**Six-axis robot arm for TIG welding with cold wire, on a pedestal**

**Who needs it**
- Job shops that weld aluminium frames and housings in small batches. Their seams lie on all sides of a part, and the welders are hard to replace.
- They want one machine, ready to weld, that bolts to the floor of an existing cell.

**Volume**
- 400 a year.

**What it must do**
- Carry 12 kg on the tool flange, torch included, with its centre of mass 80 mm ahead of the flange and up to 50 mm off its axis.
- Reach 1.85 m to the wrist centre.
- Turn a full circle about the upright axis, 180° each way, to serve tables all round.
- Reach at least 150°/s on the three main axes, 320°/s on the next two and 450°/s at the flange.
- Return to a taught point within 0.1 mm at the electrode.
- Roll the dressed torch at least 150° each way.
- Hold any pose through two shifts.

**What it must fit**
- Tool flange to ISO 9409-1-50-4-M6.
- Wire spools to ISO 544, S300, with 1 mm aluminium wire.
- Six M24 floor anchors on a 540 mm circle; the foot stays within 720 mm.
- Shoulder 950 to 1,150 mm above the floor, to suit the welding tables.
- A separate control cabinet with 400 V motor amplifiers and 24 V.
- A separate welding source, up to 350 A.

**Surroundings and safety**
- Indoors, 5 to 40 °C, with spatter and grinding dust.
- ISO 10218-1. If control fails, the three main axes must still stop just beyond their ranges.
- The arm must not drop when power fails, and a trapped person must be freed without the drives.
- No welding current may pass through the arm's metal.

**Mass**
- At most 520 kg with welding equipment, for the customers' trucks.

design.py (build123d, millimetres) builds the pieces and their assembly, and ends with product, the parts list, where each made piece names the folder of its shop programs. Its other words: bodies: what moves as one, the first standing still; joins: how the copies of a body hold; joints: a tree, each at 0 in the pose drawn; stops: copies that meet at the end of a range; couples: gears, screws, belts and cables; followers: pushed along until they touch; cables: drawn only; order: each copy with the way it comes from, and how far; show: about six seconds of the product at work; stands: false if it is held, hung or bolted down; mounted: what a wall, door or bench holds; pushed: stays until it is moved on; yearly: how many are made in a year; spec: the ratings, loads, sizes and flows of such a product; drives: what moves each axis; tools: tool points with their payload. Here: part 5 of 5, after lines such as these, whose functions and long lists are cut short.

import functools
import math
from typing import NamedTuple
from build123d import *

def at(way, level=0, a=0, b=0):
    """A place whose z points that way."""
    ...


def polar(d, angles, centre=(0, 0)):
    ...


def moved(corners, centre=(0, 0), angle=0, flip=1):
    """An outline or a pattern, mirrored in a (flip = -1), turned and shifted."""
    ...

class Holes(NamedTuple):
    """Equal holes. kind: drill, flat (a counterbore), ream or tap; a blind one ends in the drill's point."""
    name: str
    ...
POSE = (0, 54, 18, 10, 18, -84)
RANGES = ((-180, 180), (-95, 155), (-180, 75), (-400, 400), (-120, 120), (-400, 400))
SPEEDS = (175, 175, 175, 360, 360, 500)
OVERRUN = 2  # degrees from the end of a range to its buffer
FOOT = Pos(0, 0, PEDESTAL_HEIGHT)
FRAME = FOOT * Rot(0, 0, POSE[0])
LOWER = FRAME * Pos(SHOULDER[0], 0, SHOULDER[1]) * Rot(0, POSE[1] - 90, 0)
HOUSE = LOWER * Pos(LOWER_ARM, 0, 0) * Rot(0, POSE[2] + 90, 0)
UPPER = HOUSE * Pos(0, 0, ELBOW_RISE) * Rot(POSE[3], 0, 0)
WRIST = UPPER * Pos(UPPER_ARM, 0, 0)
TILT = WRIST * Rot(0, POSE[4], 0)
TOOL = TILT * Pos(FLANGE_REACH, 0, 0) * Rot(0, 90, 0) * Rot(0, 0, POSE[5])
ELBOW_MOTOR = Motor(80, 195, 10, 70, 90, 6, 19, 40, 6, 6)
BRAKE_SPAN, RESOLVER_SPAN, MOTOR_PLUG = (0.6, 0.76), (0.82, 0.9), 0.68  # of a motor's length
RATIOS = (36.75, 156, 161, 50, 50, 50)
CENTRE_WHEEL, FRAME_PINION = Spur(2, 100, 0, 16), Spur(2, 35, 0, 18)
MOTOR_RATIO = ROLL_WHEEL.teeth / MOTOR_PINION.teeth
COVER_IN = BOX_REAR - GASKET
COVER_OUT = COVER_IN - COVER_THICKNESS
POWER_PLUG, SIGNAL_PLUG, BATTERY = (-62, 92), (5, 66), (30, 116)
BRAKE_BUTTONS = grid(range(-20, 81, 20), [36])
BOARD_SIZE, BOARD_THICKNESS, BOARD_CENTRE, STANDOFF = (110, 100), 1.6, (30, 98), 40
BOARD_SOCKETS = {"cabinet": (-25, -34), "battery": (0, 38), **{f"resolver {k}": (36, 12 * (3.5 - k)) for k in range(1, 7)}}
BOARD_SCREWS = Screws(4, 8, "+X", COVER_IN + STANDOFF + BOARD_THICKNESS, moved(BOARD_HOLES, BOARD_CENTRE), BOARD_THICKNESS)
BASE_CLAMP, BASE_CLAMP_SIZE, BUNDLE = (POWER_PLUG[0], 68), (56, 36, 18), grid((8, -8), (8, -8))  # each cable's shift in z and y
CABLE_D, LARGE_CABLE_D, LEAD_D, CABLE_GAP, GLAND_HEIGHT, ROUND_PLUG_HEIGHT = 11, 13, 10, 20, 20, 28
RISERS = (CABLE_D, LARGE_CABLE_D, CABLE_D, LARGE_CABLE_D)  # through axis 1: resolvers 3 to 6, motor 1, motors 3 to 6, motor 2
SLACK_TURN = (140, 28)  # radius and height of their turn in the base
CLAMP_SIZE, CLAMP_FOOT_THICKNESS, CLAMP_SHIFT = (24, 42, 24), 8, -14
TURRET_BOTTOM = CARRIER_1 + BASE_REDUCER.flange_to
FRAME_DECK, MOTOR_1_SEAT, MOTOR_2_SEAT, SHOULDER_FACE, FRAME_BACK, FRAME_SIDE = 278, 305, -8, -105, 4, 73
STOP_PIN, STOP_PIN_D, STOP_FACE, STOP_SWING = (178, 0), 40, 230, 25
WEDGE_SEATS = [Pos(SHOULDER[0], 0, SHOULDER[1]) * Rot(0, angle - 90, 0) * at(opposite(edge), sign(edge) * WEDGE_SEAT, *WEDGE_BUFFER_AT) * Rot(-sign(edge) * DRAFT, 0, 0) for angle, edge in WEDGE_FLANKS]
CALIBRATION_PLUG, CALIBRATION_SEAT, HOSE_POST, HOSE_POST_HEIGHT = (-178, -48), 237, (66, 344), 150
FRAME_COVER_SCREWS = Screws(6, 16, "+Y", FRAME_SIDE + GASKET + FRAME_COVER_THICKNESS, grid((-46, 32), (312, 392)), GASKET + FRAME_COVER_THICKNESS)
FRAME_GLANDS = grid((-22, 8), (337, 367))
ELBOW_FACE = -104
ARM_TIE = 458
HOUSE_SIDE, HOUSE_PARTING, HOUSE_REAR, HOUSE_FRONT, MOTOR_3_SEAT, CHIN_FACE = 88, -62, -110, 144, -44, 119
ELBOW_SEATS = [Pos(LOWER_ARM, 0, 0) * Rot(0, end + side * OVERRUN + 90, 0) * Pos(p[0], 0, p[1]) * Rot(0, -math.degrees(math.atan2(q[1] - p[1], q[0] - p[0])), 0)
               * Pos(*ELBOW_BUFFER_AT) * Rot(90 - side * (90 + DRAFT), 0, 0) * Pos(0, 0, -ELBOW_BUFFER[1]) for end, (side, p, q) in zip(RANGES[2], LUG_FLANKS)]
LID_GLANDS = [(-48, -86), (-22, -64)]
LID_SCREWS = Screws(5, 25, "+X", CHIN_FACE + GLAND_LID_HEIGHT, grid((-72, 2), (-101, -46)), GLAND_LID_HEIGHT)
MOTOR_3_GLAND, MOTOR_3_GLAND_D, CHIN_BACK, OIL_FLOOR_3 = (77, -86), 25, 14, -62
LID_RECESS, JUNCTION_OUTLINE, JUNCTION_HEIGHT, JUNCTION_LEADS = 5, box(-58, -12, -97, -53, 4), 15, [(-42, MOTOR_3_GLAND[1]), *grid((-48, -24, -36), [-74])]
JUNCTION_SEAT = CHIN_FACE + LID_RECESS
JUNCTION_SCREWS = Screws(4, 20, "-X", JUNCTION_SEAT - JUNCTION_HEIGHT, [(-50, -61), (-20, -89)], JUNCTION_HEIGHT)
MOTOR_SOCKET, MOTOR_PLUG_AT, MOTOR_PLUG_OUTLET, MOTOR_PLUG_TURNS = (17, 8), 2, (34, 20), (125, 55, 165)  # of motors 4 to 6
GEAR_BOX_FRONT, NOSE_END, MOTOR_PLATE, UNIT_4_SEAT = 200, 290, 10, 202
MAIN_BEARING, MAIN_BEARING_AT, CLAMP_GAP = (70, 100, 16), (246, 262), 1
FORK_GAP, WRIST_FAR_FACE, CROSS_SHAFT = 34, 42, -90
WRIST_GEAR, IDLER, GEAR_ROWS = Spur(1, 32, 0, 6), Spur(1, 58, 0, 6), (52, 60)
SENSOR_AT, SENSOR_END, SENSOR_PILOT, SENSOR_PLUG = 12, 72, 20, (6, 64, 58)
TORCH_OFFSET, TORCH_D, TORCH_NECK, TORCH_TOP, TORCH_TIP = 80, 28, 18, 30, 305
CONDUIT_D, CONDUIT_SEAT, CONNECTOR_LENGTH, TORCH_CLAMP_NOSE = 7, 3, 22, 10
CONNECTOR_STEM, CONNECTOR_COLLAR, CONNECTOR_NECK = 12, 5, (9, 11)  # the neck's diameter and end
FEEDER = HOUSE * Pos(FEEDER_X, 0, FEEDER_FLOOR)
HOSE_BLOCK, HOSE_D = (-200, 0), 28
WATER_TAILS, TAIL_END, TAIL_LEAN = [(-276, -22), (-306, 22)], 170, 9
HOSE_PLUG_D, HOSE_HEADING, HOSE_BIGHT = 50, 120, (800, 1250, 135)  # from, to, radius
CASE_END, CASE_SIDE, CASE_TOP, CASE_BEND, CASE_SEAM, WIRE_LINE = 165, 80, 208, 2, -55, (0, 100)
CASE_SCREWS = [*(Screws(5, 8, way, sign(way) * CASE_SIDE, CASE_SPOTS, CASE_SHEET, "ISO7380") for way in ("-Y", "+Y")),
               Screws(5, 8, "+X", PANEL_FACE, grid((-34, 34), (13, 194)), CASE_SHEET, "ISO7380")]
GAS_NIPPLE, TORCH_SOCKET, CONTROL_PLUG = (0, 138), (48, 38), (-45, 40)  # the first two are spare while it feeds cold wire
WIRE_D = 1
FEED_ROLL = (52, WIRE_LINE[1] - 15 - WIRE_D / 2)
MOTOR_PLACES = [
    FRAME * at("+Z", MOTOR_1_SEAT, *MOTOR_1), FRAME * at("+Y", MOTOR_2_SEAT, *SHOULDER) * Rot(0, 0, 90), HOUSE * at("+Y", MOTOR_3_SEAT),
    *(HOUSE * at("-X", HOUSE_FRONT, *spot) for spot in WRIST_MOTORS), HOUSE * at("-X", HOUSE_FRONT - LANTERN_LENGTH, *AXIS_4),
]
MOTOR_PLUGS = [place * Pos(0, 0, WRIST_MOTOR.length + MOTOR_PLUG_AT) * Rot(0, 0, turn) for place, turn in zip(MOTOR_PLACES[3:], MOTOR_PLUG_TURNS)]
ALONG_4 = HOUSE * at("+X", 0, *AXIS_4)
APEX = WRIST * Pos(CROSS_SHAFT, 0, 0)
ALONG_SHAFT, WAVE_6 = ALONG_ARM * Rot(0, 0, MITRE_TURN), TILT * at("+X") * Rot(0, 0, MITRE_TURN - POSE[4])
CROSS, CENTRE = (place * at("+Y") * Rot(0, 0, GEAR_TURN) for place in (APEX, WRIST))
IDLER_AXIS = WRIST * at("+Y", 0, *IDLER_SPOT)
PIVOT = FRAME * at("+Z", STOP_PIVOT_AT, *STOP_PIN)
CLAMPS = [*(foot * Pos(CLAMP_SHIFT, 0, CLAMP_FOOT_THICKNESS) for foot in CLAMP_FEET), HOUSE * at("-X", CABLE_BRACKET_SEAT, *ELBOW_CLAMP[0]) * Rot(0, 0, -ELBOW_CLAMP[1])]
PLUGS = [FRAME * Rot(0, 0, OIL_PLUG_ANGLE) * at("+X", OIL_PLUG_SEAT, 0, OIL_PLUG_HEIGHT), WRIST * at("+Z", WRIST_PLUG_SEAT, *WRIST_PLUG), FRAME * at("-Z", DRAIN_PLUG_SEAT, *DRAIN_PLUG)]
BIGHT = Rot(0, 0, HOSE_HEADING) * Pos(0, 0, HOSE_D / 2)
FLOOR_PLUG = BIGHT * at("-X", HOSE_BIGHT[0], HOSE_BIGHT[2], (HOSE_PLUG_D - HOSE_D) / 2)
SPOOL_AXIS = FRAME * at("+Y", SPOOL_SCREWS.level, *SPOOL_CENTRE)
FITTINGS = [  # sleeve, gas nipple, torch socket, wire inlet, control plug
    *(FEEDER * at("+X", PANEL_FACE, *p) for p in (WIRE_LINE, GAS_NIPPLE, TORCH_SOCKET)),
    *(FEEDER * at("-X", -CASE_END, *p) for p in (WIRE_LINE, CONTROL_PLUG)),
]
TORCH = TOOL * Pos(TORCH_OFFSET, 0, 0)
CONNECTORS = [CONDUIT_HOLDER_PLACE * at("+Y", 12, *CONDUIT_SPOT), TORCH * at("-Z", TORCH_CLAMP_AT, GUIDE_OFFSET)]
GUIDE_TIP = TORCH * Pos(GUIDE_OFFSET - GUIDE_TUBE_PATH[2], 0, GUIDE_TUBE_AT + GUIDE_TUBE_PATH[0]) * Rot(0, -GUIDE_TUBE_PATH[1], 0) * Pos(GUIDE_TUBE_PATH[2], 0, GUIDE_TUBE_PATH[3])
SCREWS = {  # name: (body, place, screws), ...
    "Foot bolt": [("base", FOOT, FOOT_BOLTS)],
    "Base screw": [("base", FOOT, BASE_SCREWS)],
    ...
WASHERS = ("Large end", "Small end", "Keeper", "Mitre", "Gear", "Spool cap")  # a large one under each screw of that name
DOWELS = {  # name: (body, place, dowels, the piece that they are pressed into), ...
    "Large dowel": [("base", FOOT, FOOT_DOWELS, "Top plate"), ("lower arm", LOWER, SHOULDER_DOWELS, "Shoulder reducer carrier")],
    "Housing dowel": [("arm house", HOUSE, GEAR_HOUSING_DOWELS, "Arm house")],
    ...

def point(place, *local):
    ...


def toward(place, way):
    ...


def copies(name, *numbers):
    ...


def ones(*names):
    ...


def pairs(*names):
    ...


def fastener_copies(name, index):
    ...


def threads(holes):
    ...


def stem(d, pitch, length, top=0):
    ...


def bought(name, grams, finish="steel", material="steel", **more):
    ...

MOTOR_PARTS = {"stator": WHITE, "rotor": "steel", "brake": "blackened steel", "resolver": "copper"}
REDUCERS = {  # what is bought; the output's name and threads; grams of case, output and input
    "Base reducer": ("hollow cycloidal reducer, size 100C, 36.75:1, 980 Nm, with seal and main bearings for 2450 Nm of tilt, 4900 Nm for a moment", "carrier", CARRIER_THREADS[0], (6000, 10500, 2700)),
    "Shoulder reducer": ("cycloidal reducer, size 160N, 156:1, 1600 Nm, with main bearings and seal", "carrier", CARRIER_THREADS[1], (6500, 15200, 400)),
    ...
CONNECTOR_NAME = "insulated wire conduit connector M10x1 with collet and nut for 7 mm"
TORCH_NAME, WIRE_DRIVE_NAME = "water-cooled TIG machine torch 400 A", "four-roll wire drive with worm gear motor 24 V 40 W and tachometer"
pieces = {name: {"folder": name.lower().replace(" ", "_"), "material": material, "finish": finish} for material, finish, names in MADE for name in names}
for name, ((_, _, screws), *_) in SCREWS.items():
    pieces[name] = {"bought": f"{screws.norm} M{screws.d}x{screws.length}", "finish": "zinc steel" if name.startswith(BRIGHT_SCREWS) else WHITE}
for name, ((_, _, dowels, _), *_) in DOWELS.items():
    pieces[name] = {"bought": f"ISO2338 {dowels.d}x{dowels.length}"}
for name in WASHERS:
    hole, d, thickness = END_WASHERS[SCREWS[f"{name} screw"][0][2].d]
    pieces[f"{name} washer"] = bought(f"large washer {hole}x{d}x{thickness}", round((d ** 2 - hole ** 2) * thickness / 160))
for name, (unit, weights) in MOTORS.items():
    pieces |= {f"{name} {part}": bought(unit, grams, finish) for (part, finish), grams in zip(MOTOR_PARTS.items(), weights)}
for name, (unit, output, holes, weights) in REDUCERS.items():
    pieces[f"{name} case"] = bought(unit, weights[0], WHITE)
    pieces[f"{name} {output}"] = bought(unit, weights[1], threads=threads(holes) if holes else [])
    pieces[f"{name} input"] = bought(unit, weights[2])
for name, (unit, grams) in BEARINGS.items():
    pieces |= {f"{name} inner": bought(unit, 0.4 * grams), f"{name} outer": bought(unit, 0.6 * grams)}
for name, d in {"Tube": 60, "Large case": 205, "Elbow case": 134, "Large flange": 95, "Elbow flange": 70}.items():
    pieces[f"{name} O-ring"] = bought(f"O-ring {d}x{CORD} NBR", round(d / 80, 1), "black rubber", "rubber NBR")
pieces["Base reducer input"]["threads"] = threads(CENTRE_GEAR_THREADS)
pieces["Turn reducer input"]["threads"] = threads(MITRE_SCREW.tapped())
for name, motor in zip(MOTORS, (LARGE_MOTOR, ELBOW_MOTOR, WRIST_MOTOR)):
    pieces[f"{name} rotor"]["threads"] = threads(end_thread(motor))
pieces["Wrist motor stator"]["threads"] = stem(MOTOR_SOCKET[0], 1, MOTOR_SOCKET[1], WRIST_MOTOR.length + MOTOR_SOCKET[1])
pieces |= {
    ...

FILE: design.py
    "Feed roll": bought(WIRE_DRIVE_NAME, 80),
    "Spool": bought("spool of 1 mm aluminium filler wire, S300, 7 kg", 7700, "#d8d8d4 plastic", "PS"),
    "Friction washer": bought("felt washer 52x78x5", 5, "grey felt", "felt"),
    "Clinch nut": bought("self-clinching nut M5 with knurled shank", 1.5, "zinc steel", threads=threads(Holes("", "+Z", 0, [(0, 0)], 5, 5))),
    "Hinge": bought("surface hinge 50x34", 15, "black plastic", "PA6-GF30"),
    "Conduit connector": bought(CONNECTOR_NAME, 11, "brass", "brass"),
    "Conduit insulator": bought(CONNECTOR_NAME, 2, "grey plastic", "PA6-GF30", threads=stem(10, 1, CONNECTOR_STEM)),
    "Conduit sleeve": bought("wire conduit connector with collet and ribbed bend protector", 190, "black plastic", "PA6", threads=stem(16, 1.5, 10)),
    "Nipple": bought("bulkhead nipple M16x1.5 with collet for 7 mm", 45, "brass", "brass", threads=stem(16, 1.5, 10)),
    "Round plug": bought("keyed panel socket with plug, 7 poles, 60 V 10 A", 50, "black plastic", "PA6-GF30", threads=stem(16, 1.5, 10)),
    "Panel nut": bought("panel nut M16x1.5", 9, "brass", "brass", threads=threads(Holes("", "+Z", 5, [(0, 0)], 16, 5, fine=1.5))),
}

CLINCH_NUTS, HINGE_NUTS, INSULATOR_NUTS = copies("Clinch nut", *range(1, 17)), copies("Hinge nut", *range(1, 9)), copies("Insulator nut", 1, 2, 3, 4)
TORCH_PARTS = ones("Torch handle", "Torch core", "Torch insulator", "Torch neck", "Heat shield", "Gas nozzle")
MOTOR_NAMES = [("Large motor", 1), ("Large motor", 2), ("Elbow motor", 1), ("Wrist motor", 1), ("Wrist motor", 2), ("Wrist motor", 3)]


def motor_copies(axis, *parts):
    name, number = MOTOR_NAMES[axis - 1]
    return [f"{name} {part}-{number}" for part in parts or MOTOR_PARTS]


def stators(*axes):
    return [copy for axis in axes for copy in motor_copies(axis, "stator", "brake", "resolver")]


def reducer(name):
    return ones(f"{name} reducer case", f"{name} reducer {REDUCERS[name + ' reducer'][1]}", f"{name} reducer input")


def bearing(name, number):
    return [f"{name} bearing inner-{number}", f"{name} bearing outer-{number}"]


bodies = {
    "base": ones("Base"),
    "frame": ones("Frame", "Base reducer case", "Shoulder reducer case", "Tube seal", "Stop plate", "Screw plug", "Calibration plug", "Hose post", "Frame gasket", "Frame cover", "Clamp foot", "Twin clamp",
                  "Spool foot", "Spool arm", "Spool axle", "Spool cap", "Spool spring", "Friction washer", "Conduit holder", "Conduit connector", "Conduit insulator") + ["Screw plug-3"] + copies("Fill plug", 1, 2, 3) + stators(1, 2)
    + pairs("Gland", "Large gland", "Spool spacer", "Pin buffer", "Wedge buffer", "Large case O-ring", "Large flange O-ring"),
    "stop pin": ones("Stop pin", "Stop pivot"),
    "centre gear": ones("Base reducer input", "Centre wheel"),
    "rotor 1": ones("Large motor rotor", "Frame pinion"),
    "rotor 2": ["Large motor rotor-2", "Shoulder reducer input-1"],
    "spool": ones("Spool"),
    "lower arm": ones("Lower arm", "Shoulder reducer carrier", "Elbow reducer carrier", "Cable tie", "Buffer") + pairs("Buffer sleeve", "Elbow buffer") + copies("Clamp foot", 2, 3) + copies("Twin clamp", 2, 3),
    "arm house": ones("Arm house", "Elbow reducer case", "Arm house gasket", "Arm house cover", "Gland lid", "Junction", "Gear housing", "Cable bracket", "Motor plate", "Lantern", "Roll reducer case", "Clamp ring",
                      "Arm seal", "Tube bearing outer", "Feeder bracket", "Insulating board", "Hose block", "Feeder case", "Feeder panel", "Grip", "Feeder side", "Feeder lid", "Wire drive", "Conduit sleeve",
                      "Elbow case O-ring", "Elbow flange O-ring", "Small gland") + pairs("Main bearing outer", "Hinge", "Nipple", "Round plug", "Hose coupling")
    + copies("Gland", 3, 4) + copies("Twin clamp", 4) + CLINCH_NUTS + copies("Panel nut", *range(1, 6)) + HINGE_NUTS + INSULATOR_NUTS + copies("Insulator washer", *range(1, 7))
    + copies("Fill plug", 4, 5, 6, 7) + copies("Motor plug", 1, 2, 3) + stators(3, 4, 5, 6),
    "rotor 3": ones("Elbow motor rotor", "Elbow reducer input"),
    "feed roll": ones("Feed roll"),
    "wave 4": ones("Roll reducer input", "Roll wheel", "Circlip"),
    "rotor 4": ones("Wrist motor rotor", "Motor pinion"),
    "rotor 5": ["Wrist motor rotor-2", "Motor pinion-2"],
    "upper arm": ones("Upper arm", "Seal track", "Roll reducer output", "Lock nut", "Journal seal", "Centring ring", "Wrist housing", "Wrist cover", "Side cap", "Bearing cartridge", "Cross bearing outer",
                      "Idler axle", "Bend reducer case", "Tilt bearing outer") + pairs("Main bearing inner", "Idler ring") + ["Tube bearing outer-2", "Screw plug-2"],
    "drive tube": ones("Drive tube", "Bend wheel", "Mitre spacer", "Tube shim", "Tube mitre", "Middle bush") + pairs("Tube bearing inner", "Shaft bush") + ["Set screw-4"],
    "cross tube": ones("Cross tube", "Cross bearing inner", "Tube gear") + ["Tube mitre-2"] + copies("Shaft bush", 3, 4),
    "bend idler": ["Idler gear-1"],
    "wave 5": ["Bend reducer input-1", "Tube gear-2", "Shaft bush-5"],
    "rotor 6": ["Wrist motor rotor-3", *ones("Coupling", "Drive shaft", "Thrust washer", "Small mitre")],
    "cross shaft": ["Cross shaft-1", "Small mitre-2", "Shaft gear-1", *copies("Thrust washer", 2, 3)],
    "turn idler": ["Idler gear-2"],
    "tilt body": ones("Tilt body", "Bend reducer output", "Trunnion", "Tilt bearing inner", "Shaft bearing outer", "Turn reducer case") + ["Fill plug-8"],
    "centre shaft": ["Centre shaft-1", "Small mitre-3", "Shaft bearing inner-1", "Shaft gear-2"],
    "wave 6": ["Turn reducer input-1", "Small shim-1", "Small mitre-4"],
    "tool": ones("Tool flange", "Turn reducer output", "Torch adapter", "Collision sensor", "Torch holder", "Torch clamp", "Guide block", "Guide tube") + TORCH_PARTS + copies("Set screw", 1, 2, 3)
    + ["Conduit connector-2", "Conduit insulator-2"],
}
for name, groups in (SCREWS | DOWELS | {f"{name} washer": SCREWS[f"{name} screw"] for name in WASHERS}).items():
    for index, (body, *_) in enumerate(groups):
        bodies[body] += fastener_copies(name, index)


def hinge(on, moves, place, way="+Z", name=None):
    return {"name": name or moves, "type": "hinge", "on": on, "moves": moves, "at": point(place), "axis": toward(place, way)}


LINKS = ["base", "frame", "lower arm", "arm house", "upper arm", "tilt body", "tool"]
AXES = [FOOT * Pos(0, 0, TURRET_BOTTOM), LOWER * at("+Y", SHOULDER_FACE), HOUSE * at("+Y", ELBOW_FACE), UPPER * at("+X", MAIN_BEARING_AT[1]), WRIST * at("+Y"), TOOL]
# The ranges are the bare robot's and are kept by the controller; just beyond them axis 1 meets its stop pin, and axes 2 and 3 their buffers.
# The controller's limits also keep the links apart, and the welding dress leaves about half a turn each way to axes 4 and 6.
# The feeder's lid swings up once its four screws are out
joints = [hinge(LINKS[k], LINKS[k + 1], AXES[k], name=f"axis {k + 1}") | {"range": [end - POSE[k] for end in RANGES[k]]} for k in range(6)] + [
    hinge("frame", "centre gear", AXES[0]), hinge("frame", "rotor 1", MOTOR_PLACES[0]), hinge("frame", "rotor 2", MOTOR_PLACES[1]), hinge("arm house", "rotor 3", MOTOR_PLACES[2]),
    hinge("arm house", "wave 4", ALONG_4 * Pos(0, 0, UNIT_4_SEAT)), hinge("arm house", "rotor 4", MOTOR_PLACES[3], "-Z"),
    hinge("upper arm", "wave 5", WRIST * at("+Y", WRIST_FAR_FACE)), hinge("upper arm", "cross tube", CROSS), hinge("upper arm", "drive tube", APEX, "+X"), hinge("arm house", "rotor 5", MOTOR_PLACES[4], "-Z"),
    hinge("tilt body", "wave 6", WAVE_6), hinge("tilt body", "centre shaft", CENTRE), hinge("upper arm", "cross shaft", CROSS), hinge("upper arm", "rotor 6", APEX, "+X"),
    *(hinge("upper arm", f"{name} idler", IDLER_AXIS * Pos(0, 0, y)) for name, y in zip(("bend", "turn"), GEAR_ROWS)),
    hinge("frame", "stop pin", PIVOT, "+X") | {"range": [-STOP_SWING, STOP_SWING]},
    hinge("frame", "spool", SPOOL_AXIS) | {"holds_by": ones("Friction washer", "Spool")}, hinge("arm house", "feed roll", FEEDER * at("+Y", 0, *FEED_ROLL)),
]
stops = [{"joint": "stop pin", "at": side * STOP_SWING, "between": ["Stop pin-1", copy]} for side, copy in zip((-1, 1), pairs("Pin buffer"))] + [
    {"joint": f"axis {k + 1}", "at": end - POSE[k] + side * OVERRUN, "between": [f"{link}-1", copy]}
    for k, link, name in ((1, "Lower arm", "Wedge buffer"), (2, "Arm house", "Elbow buffer")) for end, side, copy in zip(RANGES[k], (-1, 1), pairs(name))]


def couple(follows, drive, ratio, *between, **more):
    return {"follows": follows, "drive": drive, "ratio": ratio, "between": list(between), **more}


couples = [
    couple("centre gear", "axis 1", RATIOS[0], "Base reducer input-1", "Base reducer carrier-1", unit=True),
    couple("rotor 1", "centre gear", -CENTRE_WHEEL.teeth / FRAME_PINION.teeth, "Frame pinion-1", "Centre wheel-1"),
    couple("rotor 2", "axis 2", RATIOS[1], "Shoulder reducer input-1", "Shoulder reducer carrier-1", unit=True),
    couple("rotor 3", "axis 3", -RATIOS[2], "Elbow reducer input-1", "Elbow reducer carrier-1", unit=True),
    couple("wave 4", "axis 4", -RATIOS[3], "Roll reducer input-1", "Roll reducer output-1", unit=True),
    couple("rotor 4", "wave 4", -MOTOR_RATIO, "Motor pinion-1", "Roll wheel-1"),
    couple("wave 5", "axis 5", -RATIOS[4], "Bend reducer input-1", "Bend reducer output-1", unit=True),
    couple("bend idler", "wave 5", -WRIST_GEAR.teeth / IDLER.teeth, "Idler gear-1", "Tube gear-2"),
    couple("cross tube", "bend idler", -IDLER.teeth / WRIST_GEAR.teeth, "Tube gear-1", "Idler gear-1"),
    couple("drive tube", "cross tube", 1, "Tube mitre-1", "Tube mitre-2"),
    couple("rotor 5", "drive tube", -MOTOR_RATIO, "Motor pinion-2", "Bend wheel-1"),
    couple("wave 6", "axis 6", -RATIOS[5], "Turn reducer input-1", "Turn reducer output-1", unit=True),
    couple("centre shaft", "wave 6", 1, "Small mitre-3", "Small mitre-4"),
    couple("turn idler", "centre shaft", -WRIST_GEAR.teeth / IDLER.teeth, "Idler gear-2", "Shaft gear-2"),
    couple("cross shaft", "turn idler", -IDLER.teeth / WRIST_GEAR.teeth, "Shaft gear-1", "Idler gear-2"),
    couple("rotor 6", "cross shaft", 1, "Small mitre-1", "Small mitre-2"),
]

# Rated and peak torque: motor x ratio x 0.8, or what the reducer bears if that is less
TORQUES = [(920, 2450), (1370, 4000), (410, 1030), (76, 216), (33, 73), (11, 23)]
drives = [{"joint": f"axis {k + 1}", "by": motor_copies(k + 1, "stator", "rotor"), "rated": rated, "peak": peak, "speed": SPEEDS[k], "brake": True} for k, (rated, peak) in enumerate(TORQUES)]
drives[4]["with"] = drives[5]["with"] = "axis 4"
drives.append({"joint": "feed roll", "by": ones("Wire drive", "Feed roll"), "rated": 2, "peak": 5, "speed": 700})

# Screws, set screws and the lock nut go in with threadlocker, pressed outer rings with retaining compound, and joint faces without a gasket with sealant
PRESSED = {  # a piece, and what is pressed into it or onto it
    "Base": ones("Cable tube"), "Cable tube": pairs("Cable bush"), "Frame": ones("Tube seal"), "Stop pin": ones("Stop pivot"), "Feeder case": CLINCH_NUTS,
    "Gear housing": ones("Arm seal") + pairs("Main bearing outer"), "Roll reducer input": ones("Roll wheel"),
    "Upper arm": ones("Seal track", "Journal seal", "Centring ring") + pairs("Main bearing inner"), "Centring ring": ["Tube bearing outer-2"],
    "Drive tube": ones("Bend wheel", "Tube mitre", "Middle bush") + pairs("Tube bearing inner", "Shaft bush"), "Drive shaft": ones("Small mitre"),
    "Wrist housing": ones("Side cap", "Tilt bearing outer"), "Bearing cartridge": ones("Cross bearing outer"), "Idler axle": pairs("Idler ring"),
    "Cross tube": bodies["cross tube"][1:], "Bend reducer input": bodies["wave 5"][1:], "Cross shaft": ["Small mitre-2", "Shaft gear-1"],
    "Centre shaft": ["Small mitre-3", "Shaft bearing inner-1", "Shaft gear-2"], "Trunnion": ones("Shaft bearing outer", "Tilt bearing inner"), "Turn reducer input": ["Small mitre-4"],
}
joins = [[copy, f"{seat}-1", "press"] for seat, pressed in PRESSED.items() for copy in pressed] + [
    *([copy, f"{seat}-1", "press"] for name, groups in DOWELS.items() for index, (*_, seat) in enumerate(groups) for copy in fastener_copies(name, index)),
    ["Friction washer-1", "Spool cap-1", "glue"], *([copy, "Frame-1", "glue"] for copy in pairs("Pin buffer")), ["Grip-1", "Feeder case-1", "snap"],
    ["Column-1", "Floor plate-1", "weld"], ["Column-1", "Top plate-1", "weld"],  # MAG fillet welds
    ["Coupling-1", "Wrist motor rotor-3", "clamp"], ["Coupling-1", "Drive shaft-1", "clamp"],
    ["Torch handle-1", "Torch clamp-1", "clamp"], ["Torch handle-1", "Torch holder-1", "clamp"],
    ["Cable tie-1", "Lower arm-1", "linked"],  # a strap through two holes, closed by its ratchet
]


def put(names, place=None, way="+Z", travel=60):
    step = {"put": [names] if isinstance(names, str) else names}
    return step | {"from": toward(place, way), "travel": travel} if place else step


def drive_in(name, index=0, travel=0):
    _, place, screws = SCREWS[name][index]
    return put(fastener_copies(name, index), place, screws.way, travel or screws.length + 5)


def group(name, *steps):
    return {"group": name, "steps": list(steps)}


def draw_in(name, index=0):
    """A large washer and its screw."""
    _, place, screws = SCREWS[f"{name} screw"][index]
    return put(fastener_copies(f"{name} washer", index), place, screws.way), drive_in(f"{name} screw", index)


def pin(name, index=0):
    _, place, dowels, _ = DOWELS[name][index]
    return put(fastener_copies(name, index), place, dowels.way)


def sprung_in(*names):
    return {"put": list(names), "in_place": "opened"}  # an O-ring is stretched or folded into its groove


order = [
    put("Floor plate-1"), put("Column-1", FOOT), put("Top plate-1", FOOT), pin("Large dowel"),
    group("base reducer", put(reducer("Base")), sprung_in("Tube O-ring-1", "Large case O-ring-1"), put("Centre wheel-1", FOOT), drive_in("Centre wheel screw")),
    group("base", put("Base-1"), put("Cable tube-1", FOOT), put("Cable bush-1", FOOT, "-Z", 140), put("Cable bush-2", FOOT)),
    group("stop pin", put("Stop pin-1"), put("Stop pivot-1", FRAME, "+X")),
    group("turret", put("Frame-1"), put(["Screw plug-3", "Calibration plug-1"], FRAME, "-Z"), put("Tube seal-1", FRAME, "-Z", 130), put("@base reducer", FRAME, "-Z", 130), drive_in("Turret screw"),
          *({"put": [copy], "path": [[56 * v for v in toward(FRAME, way)], [170 * v for v in toward(FRAME, "-Z")]]} for copy, way in zip(pairs("Pin buffer"), ("-Y", "+Y"))),
          put("@stop pin", FRAME, "-Z", 130), put("Stop plate-1", FRAME, "-Z", 100), drive_in("Stop plate screw"), put("@base", FOOT, "-Z", 200), drive_in("Base screw"),
          put("Earth lug-1", FOOT, "-Z", 130), drive_in("Earth screw"), put("Bottom plate-1", FOOT, "-Z"), drive_in("Bottom plate screw")),
    put("@turret", FOOT), put(copies("Foot washer", 1, 2, 3), FOOT), drive_in("Foot bolt", travel=160), put("Screw plug-1", PLUGS[0]),
    put("Fill plug-1", FRAME), put(copies("Fill plug", 2, 3), FRAME, "+Y"), *(put(f"Wedge buffer-{k}", FRAME * seat) for k, seat in enumerate(WEDGE_SEATS, 1)),
    drive_in("Wedge screw", 0, 60), drive_in("Wedge screw", 1, 60),
    group("motor 1", put(motor_copies(1)), put("Large flange O-ring-1", FRAME, "-Z"), put("Frame pinion-1", FRAME, "-Z"), *draw_in("Large end")),
    put("@motor 1", FRAME, "+Z", 100), drive_in("Large motor screw"),
    group("shoulder reducer", put(reducer("Shoulder")[:2]), sprung_in("Large case O-ring-2"), pin("Large dowel", 1)),
    group("motor 2", put(motor_copies(2)), put("Large flange O-ring-2", FRAME, "-Y"), put("Shoulder reducer input-1", FRAME, "-Y"), drive_in("Large sun screw")),
    put("@shoulder reducer", FRAME, "-Y", 120), drive_in("Shoulder case screw"), put("@motor 2", FRAME, "+Y", 200), drive_in("Large motor screw", 1),
    put("Lower arm-1", LOWER, "-Y"), drive_in("Shoulder screw"),
    put("Buffer-1", LOWER, "-Z"), put(pairs("Buffer sleeve"), LOWER, "-Z"), drive_in("Buffer screw"), *(put(f"Elbow buffer-{k}", LOWER * seat) for k, seat in enumerate(ELBOW_SEATS, 1)),
    group("elbow reducer", put(reducer("Elbow")[:2]), sprung_in("Elbow case O-ring-1")),
    group("motor 3", put(motor_copies(3)), put("Elbow flange O-ring-1", HOUSE, "-Y"), put("Elbow reducer input-1", HOUSE, "-Y"), drive_in("Small sun screw")),
    group("elbow", put("Arm house-1"), put("@elbow reducer", HOUSE, "-Y", 90), drive_in("Elbow case screw"), put("@motor 3", HOUSE, "+Y", 220), drive_in("Elbow motor screw"),
          put(copies("Fill plug", 4, 5), HOUSE, "+Y")),
    put("@elbow", HOUSE, "+Y"), drive_in("Elbow screw"),
    group("drive tube", put("Drive tube-1"), put("Middle bush-1", UPPER, "-X", 300), put("Shaft bush-1", UPPER, "-X"), put("Shaft bush-2", UPPER, "+X"), put("Bend wheel-1", UPPER, "-X"), put("Set screw-4", UPPER, "+Y")),
    group("motor 6", put(motor_copies(6)), put("Coupling-1", HOUSE, "+X"), put("Drive shaft-1", HOUSE, "+X")),
    group("drive shafts", put("Motor plate-1"), put(bearing("Tube", 1), HOUSE, "-X"), put("@drive tube", HOUSE, "+X")),
    group("tilt body", put("Tilt body-1"), put("Fill plug-8", TILT, "-X")),
    group("bend reducer", put(reducer("Bend")), put("Shaft bush-5", CENTRE), put("Tube gear-2", CENTRE)),
    group("centre shaft", put("Centre shaft-1"), put("Small mitre-3", CENTRE, "-Z")),
    group("trunnion", put("Trunnion-1"), put(bearing("Tilt", 1), CENTRE, "-Z"), put(bearing("Shaft", 1), CENTRE), put("@centre shaft", CENTRE), *draw_in("Mitre", 2)),
    group("turn reducer", put(reducer("Turn")), put("Small shim-1", WAVE_6, "-Z"), put("Small mitre-4", WAVE_6, "-Z"), *draw_in("Mitre", 3)),
    group("tool flange", put("Tool flange-1"), pin("Short dowel"), pin("Flange dowel")),
    group("cross tube", put("Cross tube-1"), put("Shaft bush-3", CROSS, "-Z"), put("Shaft bush-4", CROSS), put("Tube mitre-2", CROSS, "-Z")),
    group("cross shaft", put("Cross shaft-1"), put("Small mitre-2", CROSS, "-Z"), *draw_in("Mitre", 1), put("Thrust washer-2", CROSS)),
    group("cartridge", put("Bearing cartridge-1"), put(bearing("Cross", 1), CROSS, "-Z"), put("@cross tube", CROSS, "-Z"), put("Tube gear-1", CROSS),
          put("@cross shaft", CROSS, "-Z"), put("Thrust washer-3", CROSS), put("Shaft gear-1", CROSS), *draw_in("Gear")),
    group("idlers", put("Idler axle-1"), *(put([f"Idler gear-{k}", f"Idler ring-{k}"], IDLER_AXIS) for k in (1, 2))),
    group("wrist cover", put("Wrist cover-1"), put("@idlers", IDLER_AXIS, "-Z"), *draw_in("Gear", 2)),
    group("wrist", put("Wrist housing-1"), pin("Small dowel"), put("@tilt body", WRIST, "+X", 130), put("@bend reducer", CENTRE), drive_in("Cheek screw"),
          put("@trunnion", CENTRE, "-Z", 160), drive_in("Tilt screw", travel=120), put("@turn reducer", TILT, "+X"), drive_in("Turn reducer screw"),
          put("@cartridge", CROSS), drive_in("Cheek screw", 1), put("Shaft gear-2", CENTRE), *draw_in("Gear", 1),
          put("@wrist cover", WRIST, "+Y"), drive_in("Wrist cover screw"), put("Side cap-1", WRIST, "-Y"), put("Screw plug-2", WRIST), put("@tool flange", TOOL), drive_in("Flange screw")),
    group("arm tube", put("Upper arm-1"), put(ones("Seal track", "Journal seal"), UPPER, "-X", 70), put("Centring ring-1", UPPER, "+X"), pin("Wrist dowel")),

    group("upper arm", put("Gear housing-1"), put(bearing("Main", 2), HOUSE, "-X", 130), put(bearing("Main", 1), HOUSE, "-X", 130), put("Clamp ring-1", HOUSE, "-X", 110), drive_in("Clamp ring screw", travel=110),
          put("Arm seal-1", HOUSE, "+X"), put("@arm tube", HOUSE, "+X", 80), put("Lock nut-1", HOUSE, "-X", 110), put("Roll reducer output-1", HOUSE, "-X", 110), drive_in("Flexspline screw", travel=110),
          put(reducer("Roll")[::2], HOUSE, "-X", 100), drive_in("Roll reducer screw"), put("Roll wheel-1", HOUSE, "-X"), put("Circlip-1", HOUSE, "-X"),
          put("@drive shafts", HOUSE, "-X", 570), drive_in("Motor plate screw"), put(copies("Fill plug", 6, 7), HOUSE, "+Y"),
          put(bearing("Tube", 2), UPPER, "+X"), *draw_in("Keeper"), put("Mitre spacer-1", UPPER, "+X"), put("Tube shim-1", UPPER, "+X"), put("Tube mitre-1", UPPER, "+X"),
          put("Lantern-1", HOUSE, "-X"), put("@motor 6", HOUSE, "-X", 630), drive_in("Lantern screw"),
          put("Thrust washer-1", UPPER, "+X"), put("Small mitre-1", UPPER, "+X"), *draw_in("Mitre"), put("@wrist", UPPER, "+X", 70),
          *({"put": copies("Wrist screw", k, k + 1), "path": [[80 * v for v in toward(UPPER, way)] for way in ("-X", side)]} for k, side in ((1, "-Y"), (3, "+Y")))),
    group("gland lid", put("Gland lid-1"), put(copies("Gland", 3, 4), HOUSE, "+X"), put("Junction-1", HOUSE, "-X"), drive_in("Junction screw")),
    put("@gland lid", HOUSE, "+X"), drive_in("Gland lid screw"), put("Small gland-1", HOUSE, "+Y"),
    pin("Housing dowel"), put("@upper arm", HOUSE, "+X", 240), drive_in("Gear housing screw", travel=200),
    *(group(f"motor {k + 4}", put(motor_copies(k + 4)), put(f"Motor pinion-{k + 1}", HOUSE, "+X"), *draw_in("Small end", k)) for k in range(2)),
    put("@motor 4", HOUSE, "-X", 310), put("@motor 5", HOUSE, "-X", 310), drive_in("Motor plate screw", 1, 270), put(copies("Motor plug", 1, 2, 3), HOUSE, "-X", 120),
    put("Clamp foot-1", FRAME, "-Y"), drive_in("Clamp foot screw"), put(copies("Clamp foot", 2, 3), LOWER, "-Y"), drive_in("Clamp foot screw", 1),
    put(copies("Twin clamp", 1, 2, 3), LOWER, "-Y"), *(drive_in("Clamp screw", k) for k in range(3)), {"put": ["Cable tie-1"], "in_place": "tied"},
    group("cable bracket", put("Cable bracket-1"), put("Twin clamp-4", HOUSE, "-X"), drive_in("Clamp screw", 3)),
    put("@cable bracket", HOUSE, "+X"), drive_in("Cable bracket screw"),
    put("Arm house gasket-1", HOUSE, "-X"), put("Arm house cover-1", HOUSE, "-X"), drive_in("Arm house cover screw"),
    put("Frame gasket-1", FRAME, "+Y"), put("Frame cover-1", FRAME, "+Y"), drive_in("Frame cover screw"), put(pairs("Gland", "Large gland") + ["Hose post-1"], FRAME, "+Y"),
    group("base cover", put("Base cover-1"), put(ones("Power connector", "Signal connector") + copies("Brake button", *range(1, 7)), FOOT, "-X"), drive_in("Connector screw"),
          put("Button guard-1", FOOT, "-X"), drive_in("Guard screw"), put("Battery-1", FOOT, "+X"), drive_in("Connector screw", 1), put(copies("Standoff", *range(1, 7)), FOOT, "+X"),
          put(ones("Measurement board", "Base clamp"), FOOT, "+X"), drive_in("Board screw"), drive_in("Base clamp screw")),
    put("Base gasket-1", FOOT, "-X"), put("@base cover", FOOT, "-X", 80), drive_in("Base cover screw"),
    group("spool arm", put("Spool arm-1"), put(ones("Spool axle", "Conduit holder"), FRAME, "+Y"), drive_in("Spool arm bolt"), pin("Spool dowel"),
          put(ones("Conduit insulator", "Conduit connector"), CONNECTORS[0]), drive_in("Spool lip screw")),
    put("Spool foot-1", FRAME, "+Y"), put(pairs("Spool spacer"), FRAME, "+Y"), put("@spool arm", FRAME, "+Y"), drive_in("Spool holder screw"),
    group("spool cap", put("Spool cap-1"), put("Friction washer-1", FRAME, "-Y")),
    put("Spool-1", FRAME, "+Y", 150), put("@spool cap", FRAME, "+Y"), put("Spool spring-1", FRAME, "+Y"), *draw_in("Spool cap"),
    group("feeder bracket", put("Feeder bracket-1"), put("Insulating board-1", HOUSE), put(copies("Insulator washer", 1, 2, 3, 4), HOUSE), drive_in("Insulator screw"), put(INSULATOR_NUTS, HOUSE, "-Z", 20)),
    put("@feeder bracket", HOUSE, "+Z", 150), drive_in("Bracket screw"), drive_in("Bracket screw", 1),
    group("feeder case", put("Feeder case-1"), put(CLINCH_NUTS[12:], HOUSE, "-Z"),
          *({"put": [nut], "path": [[-30 * v for v in toward(HOUSE, CASE_SCREWS[k // 4].way)], [220 * v for v in toward(HOUSE, "+Z")]]} for k, nut in enumerate(CLINCH_NUTS[:12])),
          put("Feeder panel-1", HOUSE, "+X"), drive_in("Case screw", 2), put("Grip-1", HOUSE, "+X")),
    put("@feeder case", HOUSE), drive_in("Feeder screw"), put("Hose block-1", HOUSE, "-Z"), put(copies("Insulator washer", 5, 6), HOUSE), drive_in("Hose block screw"),
    put(pairs("Hose coupling"), HOUSE, "-Z"), put("Hose plug-1", FOOT),
    *(step for k, name in enumerate(("Conduit sleeve-1", "Nipple-1", "Round plug-1", "Nipple-2", "Round plug-2")) for step in (put(name, FITTINGS[k]), put(f"Panel nut-{k + 1}", FITTINGS[k], "-Z", 100))),
    put(ones("Wire drive", "Feed roll"), HOUSE, "+Z", 220), drive_in("Wire drive screw"),
    group("feeder hood", put("Feeder side-1"), put(pairs("Hinge"), HOUSE), put("Feeder lid-1", HOUSE, "+Y"), drive_in("Hinge screw"), put(HINGE_NUTS, HOUSE, "-Z", 220)),
    put("@feeder hood", HOUSE, "+Z", 220), drive_in("Case screw"), drive_in("Case screw", 1),
    group("torch adapter", put("Torch adapter-1"), pin("Short dowel", 1)), group("collision sensor", put("Collision sensor-1"), pin("Small dowel", 1)),
    put("@torch adapter", TOOL), drive_in("Adapter screw"), put("@collision sensor", TOOL), drive_in("Flange screw", 1),
    put("Torch holder-1", TOOL), drive_in("Holder screw"), drive_in("Holder side screw"),
    group("torch clamp", put("Torch clamp-1"), put(["Conduit insulator-2", "Conduit connector-2"], CONNECTORS[1])),
    put(TORCH_PARTS, TOOL, "+X"), put("@torch clamp", TOOL, "+X"), drive_in("Torch clamp screw"),
    group("wire guide", put("Guide block-1"), put("Guide tube-1", TOOL, "+Z", 160), put(pairs("Set screw"), TOOL, "+X", 15)),
    put("@wire guide", TOOL, "+Z", 230), put("Set screw-3", TOOL, "-X", 15),
]


def on(body, place, *spots):
    return [(body, Vector(point(place, *spot))) for spot in spots]


def bent(corners, radius):
    """A cable's way along straight runs, with an arc at each corner."""
    through = [[corners[0][0], corners[0][1], corners[1][1] - corners[0][1]]]
    for (_, before), (body, here), (_, after) in zip(corners, corners[1:], corners[2:]):
        come, go = (here - before).normalized(), (after - here).normalized()
        lead = radius * math.tan(math.radians(come.get_angle(go) / 2))
        through += [[body, here - come * lead, come], [body, here + go * lead, go]]
    return through + [[corners[-1][0], corners[-1][1], corners[-1][1] - corners[-2][1]]]


def draped(spots):
    """A cable's way in a smooth curve through all spots but the first and the last."""
    return [[body, here, (here - before).normalized() + (after - here).normalized()] for (_, before), (body, here), (_, after) in zip(spots, spots[1:], spots[2:])]


def held(body, place, way, *spots):
    return [[body, spot, Vector(toward(place, way))] for body, spot in on(body, place, *spots)]


def hung(first, spots, last):
    """A free span between two held stretches."""
    return first + draped([first[-1][:2], *spots, last[0][:2]]) + last


def cable(d, through, finish="black rubber"):
    return {"d": d, "finish": finish, "through": [[body, [round(v, 1) for v in spot], [round(v, 3) for v in way.normalized()]] for body, spot, way in through]}


def clamped(k, side):
    return held(SCREWS["Clamp screw"][k][0], CLAMPS[k], "+X", *((x, side * CABLE_GAP / 2, CLAMP_SIZE[2] / 2) for x in (-13, 13)))


def riser(k):
    """From the connector through the base's clamp, in a loose turn on the bottom plate, up through axis 1 and out of a gland in the frame cover.
    The turn tightens and widens as the frame swings, so a metre of cable shares the half turn."""
    (x, z), (up, side), (y0, z0) = FRAME_GLANDS[k], BUNDLE[k], BASE_CLAMP
    turn = [*polar(2 * (SLACK_TURN[0] - side), range(-120, 106, 45)), (side - 120, 90 - side / 2), (side - 120, side), (-up, side)]
    corners = on("base", FOOT, (COVER_OUT + 16, y0 + side, z0 + up), (-150, y0 + side, z0 + up), *((*p, SLACK_TURN[1] + up) for p in turn))
    return bent(corners + on("frame", FRAME, (-up, side, z), (x, 50, z), (x, FRAME_COVER_SCREWS.level + GLAND_HEIGHT + 2, z)), 3.1 * RISERS[k])


def arm_cable(k, side, gland):
    """Round the turret in its white sleeve, up the lower arm, and in a white sleeve again into the arm house."""
    height, (y, z) = 217 + 7 * side, gland
    round_turret = on("frame", FRAME, (-34, 140 + 7 * side, FRAME_GLANDS[k][1] - 26), (-66, 146 + 7 * side, 256 + 14 * side), *((*p, height) for p in polar(300, (142, 180, 212, 242))))
    shoulder = on("frame", FRAME, (98 - 7 * side, -218, 323 + 4 * side)) + on("lower arm", LOWER, (23, -252, 6 * side - 29))
    along = on("lower arm", LOWER, (300, -200, 6 * side - 14), (ARM_TIE, -198, 6 * side), (630, -200, 6 * side + 20))
    elbow = on("lower arm", LOWER, (822 + 3 * side, -246 + 8 * side, -66 + 3 * side)) + on("arm house", HOUSE, (186, -256 + 9 * side, 30 + 5 * side))
    into_lid = held("arm house", HOUSE, "-X", (LID_SCREWS.level + GLAND_HEIGHT + 2, y, z), (JUNCTION_SEAT, y, z))
    return [cable(CABLE_D, hung(riser(k), round_turret, clamped(0, side)[:1]), "white rubber"),
            cable(CABLE_D, hung(hung(hung(clamped(0, side), shoulder, clamped(1, side)), along, clamped(2, side)), elbow, clamped(3, -side))),
            cable(CABLE_D, clamped(3, -side)[1:] + into_lid, "white rubber")]


def lead(d, body, place, *corners):
    return cable(d, bent(on(body, place, *corners), 3.2 * d))


def motor_lead(axis, *corners):
    """From the junction to a motor's plug."""
    start = JUNCTION_LEADS[axis - 3]
    out, high = MOTOR_PLUG_OUTLET
    plug = on("arm house", MOTOR_PLUGS[axis - 4], (out + 39, 0, high), (out, 0, high)) if axis > 3 else []
    return cable(LEAD_D, bent(on("arm house", HOUSE, (JUNCTION_SCREWS.level, *start), (MOTOR_3_GLAND[0], *start), *corners) + plug, 3.1 * LEAD_D))


# Supply rails. The controller's cabinet holds their fuses, the six amplifiers and the stop circuit of the stop buttons and the
# cell's guard (two channels; either opens the motor contactors, which drops the brakes and ends the arc):
#   400 V, three phases for each motor, at the power connector (40 A a pole): motors 1 and 2 take 9 A, 27 A at peak,
#     on 2.5 mm2; motor 3 takes 2.4 A, 7.2 A at peak, on 1 mm2; motors 4 to 6 take 1.2 A, 3.6 A at peak, on 0.5 mm2.
#   24 V 3.5 A for the six brakes, from the cabinet's brake relay at the power connector.
#   24 V 3.5 A for releasing them, not switched, on two more poles of that connector, which a battery may also feed: each brake button
#     changes its own brake over from the relay's rail to this one.
#   24 V 0.3 A and the serial link for the measurement board, at the signal connector; without them, 3.6 V from the battery keeps its counters.
#   24 V 3 A for the wire drive, from the welding source by the hose pack, the hose block and the feeder's rear plug.
# Four cables rise through axis 1. Motors 1 and 2 each have a hybrid servo cable of 13 (4 x 2.5 mm2, a brake pair, three screened pairs).
# Of the two arm cables of 11, one has the power and brakes of motors 3 to 6 (4 x 1 and 14 x 0.5 mm2) and the other their resolvers
# (12 screened pairs of 0.14 mm2). In the junction their cores are regrouped into a hybrid lead of 10 for each motor;
# those of motors 4 to 6 are plugged through the rear hatch, and that of motor 3 leaves by a split gland.
# The harness is made up with the frame cover and the gland lid; its crimped contacts go into the power connector once it is through the tube.
# The resolver cores branch off behind the connector to the board's six sockets: each has its own 5 V exciter, differential inputs and a pin for the screens.
# The base has an earth wire and screw of its own.
# The hose pack brings welding current, gas, water and the control cores from its plug at the source to the hose block, and the torch hose takes them on.
# The collision sensor's break contact goes back the same way to the cabinet's stop input. The two water tails are spare, and closed.
ELBOW_PLUG_Y = MOTOR_3_SEAT + MOTOR_PLUG * ELBOW_MOTOR.length
BIGHT_SPOTS = [(HOSE_BIGHT[0] + 200, HOSE_BIGHT[2]), *polar(2 * HOSE_BIGHT[2], range(90, -91, -30), (HOSE_BIGHT[1], 0)), *((HOSE_BIGHT[0] + x, -HOSE_BIGHT[2], z) for x, z in ((200, 0), (0, 2), (-120, 10)))]
SOCKETS = {name: (BOARD_SCREWS.level + 1, *moved([spot], BOARD_CENTRE)[0]) for name, spot in BOARD_SOCKETS.items()}
cables = [
    cable(RISERS[1], hung(riser(1), on("frame", FRAME, (-50, 146, 402), (-108, 134, 468)), held("frame", MOTOR_PLACES[0], "-Y", (0, 71, 185)))),
    cable(RISERS[3], hung(riser(3), on("frame", FRAME, (10, 152, 388), (32, 176, 432)), held("frame", MOTOR_PLACES[1], "-Y", (0, 71, 185)))),
    *arm_cable(0, -1, LID_GLANDS[0]), *arm_cable(2, 1, LID_GLANDS[1]),
    motor_lead(3, (MOTOR_3_GLAND[0], ELBOW_PLUG_Y, MOTOR_3_GLAND[1]), (0, ELBOW_PLUG_Y, -94), (0, ELBOW_PLUG_Y, -56)),
    motor_lead(4, (77, -48, 114)), motor_lead(5, (77, -24, -30), (92, -24, 74), (92, 55, 74)), motor_lead(6, (77, -36, 96)),
    *(lead(4, "base", FOOT, (-297, -54, 76), (-297, -30, z), (-238, -30, z), (-238, y, z), (x, y, z)) for name, (x, y, z) in SOCKETS.items() if "resolver" in name),
    lead(4, "base", FOOT, (COVER_OUT + 14, *SIGNAL_PLUG), (-294, *SIGNAL_PLUG), (-294, 5, 27), (-248, 5, 27), (-248, 5, 64), SOCKETS["cabinet"]),
    lead(3, "base", FOOT, (COVER_IN + 10, 30, 133), (COVER_IN + 10, 30, 157), (-254, 30, 157), (-254, 30, 136), SOCKETS["battery"]),
    *(lead(4, "base", FOOT, (COVER_OUT + 18, y, z), (-276 + y / 5, y, z), (-276 + y / 5, -54 - y / 5, 44), (COVER_OUT + 16, -54 - y / 5, 44)) for y, z in BRAKE_BUTTONS),
    lead(4, "base", FOOT, (-62, 0, 110.4), (-72, 0, 110.4), (-98, -8, 92), (-250, -76, 93), (COVER_OUT + 16, -76, 93)) | {"finish": "green plastic"},
    # Welding dress: wire conduits, bare filler wire, hose pack, torch hose, feeder leads, cooling water tails and the sensor's lead
    cable(CONDUIT_D, hung(held("frame", CONNECTORS[0], "+Z", (0, 0, CONDUIT_SEAT), (0, 0, CONNECTOR_LENGTH + 1)),
                          on("frame", FRAME, (-6, 141, 903), (105, 245, 969)) + on("lower arm", LOWER, (450, 395, 224)) + on("arm house", HOUSE, (23, 425, -244), (-46, 388, -54), (-178, 274, 110), (-268, 153, 246), (-240, 50, 372)),
                          held("arm house", FITTINGS[3], "-Z", (0, 0, 44), (0, 0, -180)))),
    cable(CONDUIT_D, hung(held("arm house", FITTINGS[0], "+Z", (0, 0, -55), (0, 0, 224)),
                          on("arm house", HOUSE, (612, -20, 385)) + on("upper arm", WRIST, (-22, 35, 270), (97, 39, 277), (146, 28, 258), (109, 0, 204), (62, -48, 114)) + on("tool", TOOL, (96, -52, -33)),
                          held("tool", CONNECTORS[1], "-Z", (0, 0, CONNECTOR_LENGTH + 1), (0, 0, CONDUIT_SEAT)))),
    *(cable(WIRE_D, through, "aluminium") for through in (
        held("frame", CONNECTORS[0], "+Z", (0, 0, -66), (0, 0, CONDUIT_SEAT)),
        held("arm house", FEEDER, "+X", (180 - CASE_END, *WIRE_LINE), (CASE_END - 55, *WIRE_LINE)),
        held("tool", GUIDE_TIP, "+Z", (0, 0, 0), (0, 0, 15)))),
    cable(HOSE_D, hung(hung(held("base", FLOOR_PLUG, "-Z", (0, 0, 0)),
                            on("base", BIGHT, *BIGHT_SPOTS) + on("base", FOOT, (-205, 540, -530), (-160, 430, -330), (-100, 362, -40)) + on("frame", FRAME, (30, 260, 130)),
                            held("frame", FRAME * at("+Y", FRAME_SIDE, *HOSE_POST), "-Y", *((0, y, HOSE_POST_HEIGHT) for y in (13, -13)))),
                       on("frame", FRAME, (70, 262, 480), (133, 330, 613)) + on("lower arm", LOWER, (314, 345, 145), (571, 340, 140), (817, 300, 115)) + on("arm house", HOUSE, (-120, 240, 103), (-185, 150, 235)),
                       held("arm house", HOUSE, "-Y", (HOSE_BLOCK[0], 32, 251)))),
    cable(HOSE_D, hung(held("arm house", HOUSE, "+X", (HOSE_BLOCK[0], 0, 251), (150, 0, 251)),
                       on("arm house", HOUSE, (257, 40, 233), (340, 78, 173)) + on("upper arm", HOUSE, (440, 95, 93), (556, 95, 25), (682, 92, -9), (788, 92, -9))
                       + on("tool", TOOL, (-70, 70, 30), (-62, -28, 54), (-12, -90, 12), (66, -69, -38)),
                       held("tool", TORCH, "+Z", (0, 0, TORCH_TOP)))),
    cable(10, hung(held("arm house", FITTINGS[4], "+Z", (0, 0, ROUND_PLUG_HEIGHT)), on("arm house", HOUSE, (-250, -42, 328), (-288, -22, 288)), held("arm house", HOUSE, "+X", (-245, 0, 251), (HOSE_BLOCK[0] - 20, 0, 251)))),
    *(lead(7, "arm house", HOUSE, (HOSE_BLOCK[0] - 20, y, 262), (x + (262 - TAIL_END) * math.tan(math.radians(TAIL_LEAN)), y, 262), (x, y, TAIL_END)) for x, y in WATER_TAILS),
    lead(5, "arm house", FEEDER, (10 - CASE_END, *CONTROL_PLUG), (-125, *CONTROL_PLUG), (-100, 42, 85), (-70, 42, 85)),
    lead(4, "tool", TOOL, (*SENSOR_PLUG[:2], SENSOR_PLUG[2] + 4), (24, 60, 118), (TORCH_OFFSET, 44, 90), (TORCH_OFFSET, TORCH_D / 2, 90)) | {"finish": "#d9c9a5 plastic"},
]


def posed(seconds, *angles, **more):
    return {"move": {f"axis {k + 1}": angle - POSE[k] for k, angle in enumerate(angles)} | {name.replace("_", " "): value for name, value in more.items()}, "seconds": seconds}


product = {
    "name": "Six-axis welding robot, 12 kg at 1.85 m",
    "yearly": 400,
    "pieces": pieces,
    "bodies": bodies,
    "joins": joins,
    "joints": joints,
    "couples": couples,
    "followers": [{"joint": "stop pin", "between": ones("Stop pin", "Base"), "pushed": True}],
    "stops": stops,
    "drives": drives,
    "tools": [{"on": "Tool flange-1", "at": point(TOOL, 0, 0, 80), "payload_kg": 12}],
    "cables": cables,
    "order": order,
    "show": [posed(1.6, 30, 10, 0, 70, -50, 20), posed(1.4, -25, 25, 25, -40, 75, -150), posed(1.0, -14, 55, 14, 10, 21, -98),
             posed(2.0, *POSE, feed_roll=720, spool=86) | {"steady": True}],
    "stands": False,
    "mounted": ["Floor plate-1"],  # by six M24 anchors, which are left out
    "spec": {"grams": 460000, "volts": 400, "mates": [["Tool flange-1", "PCD 50"]]},
}
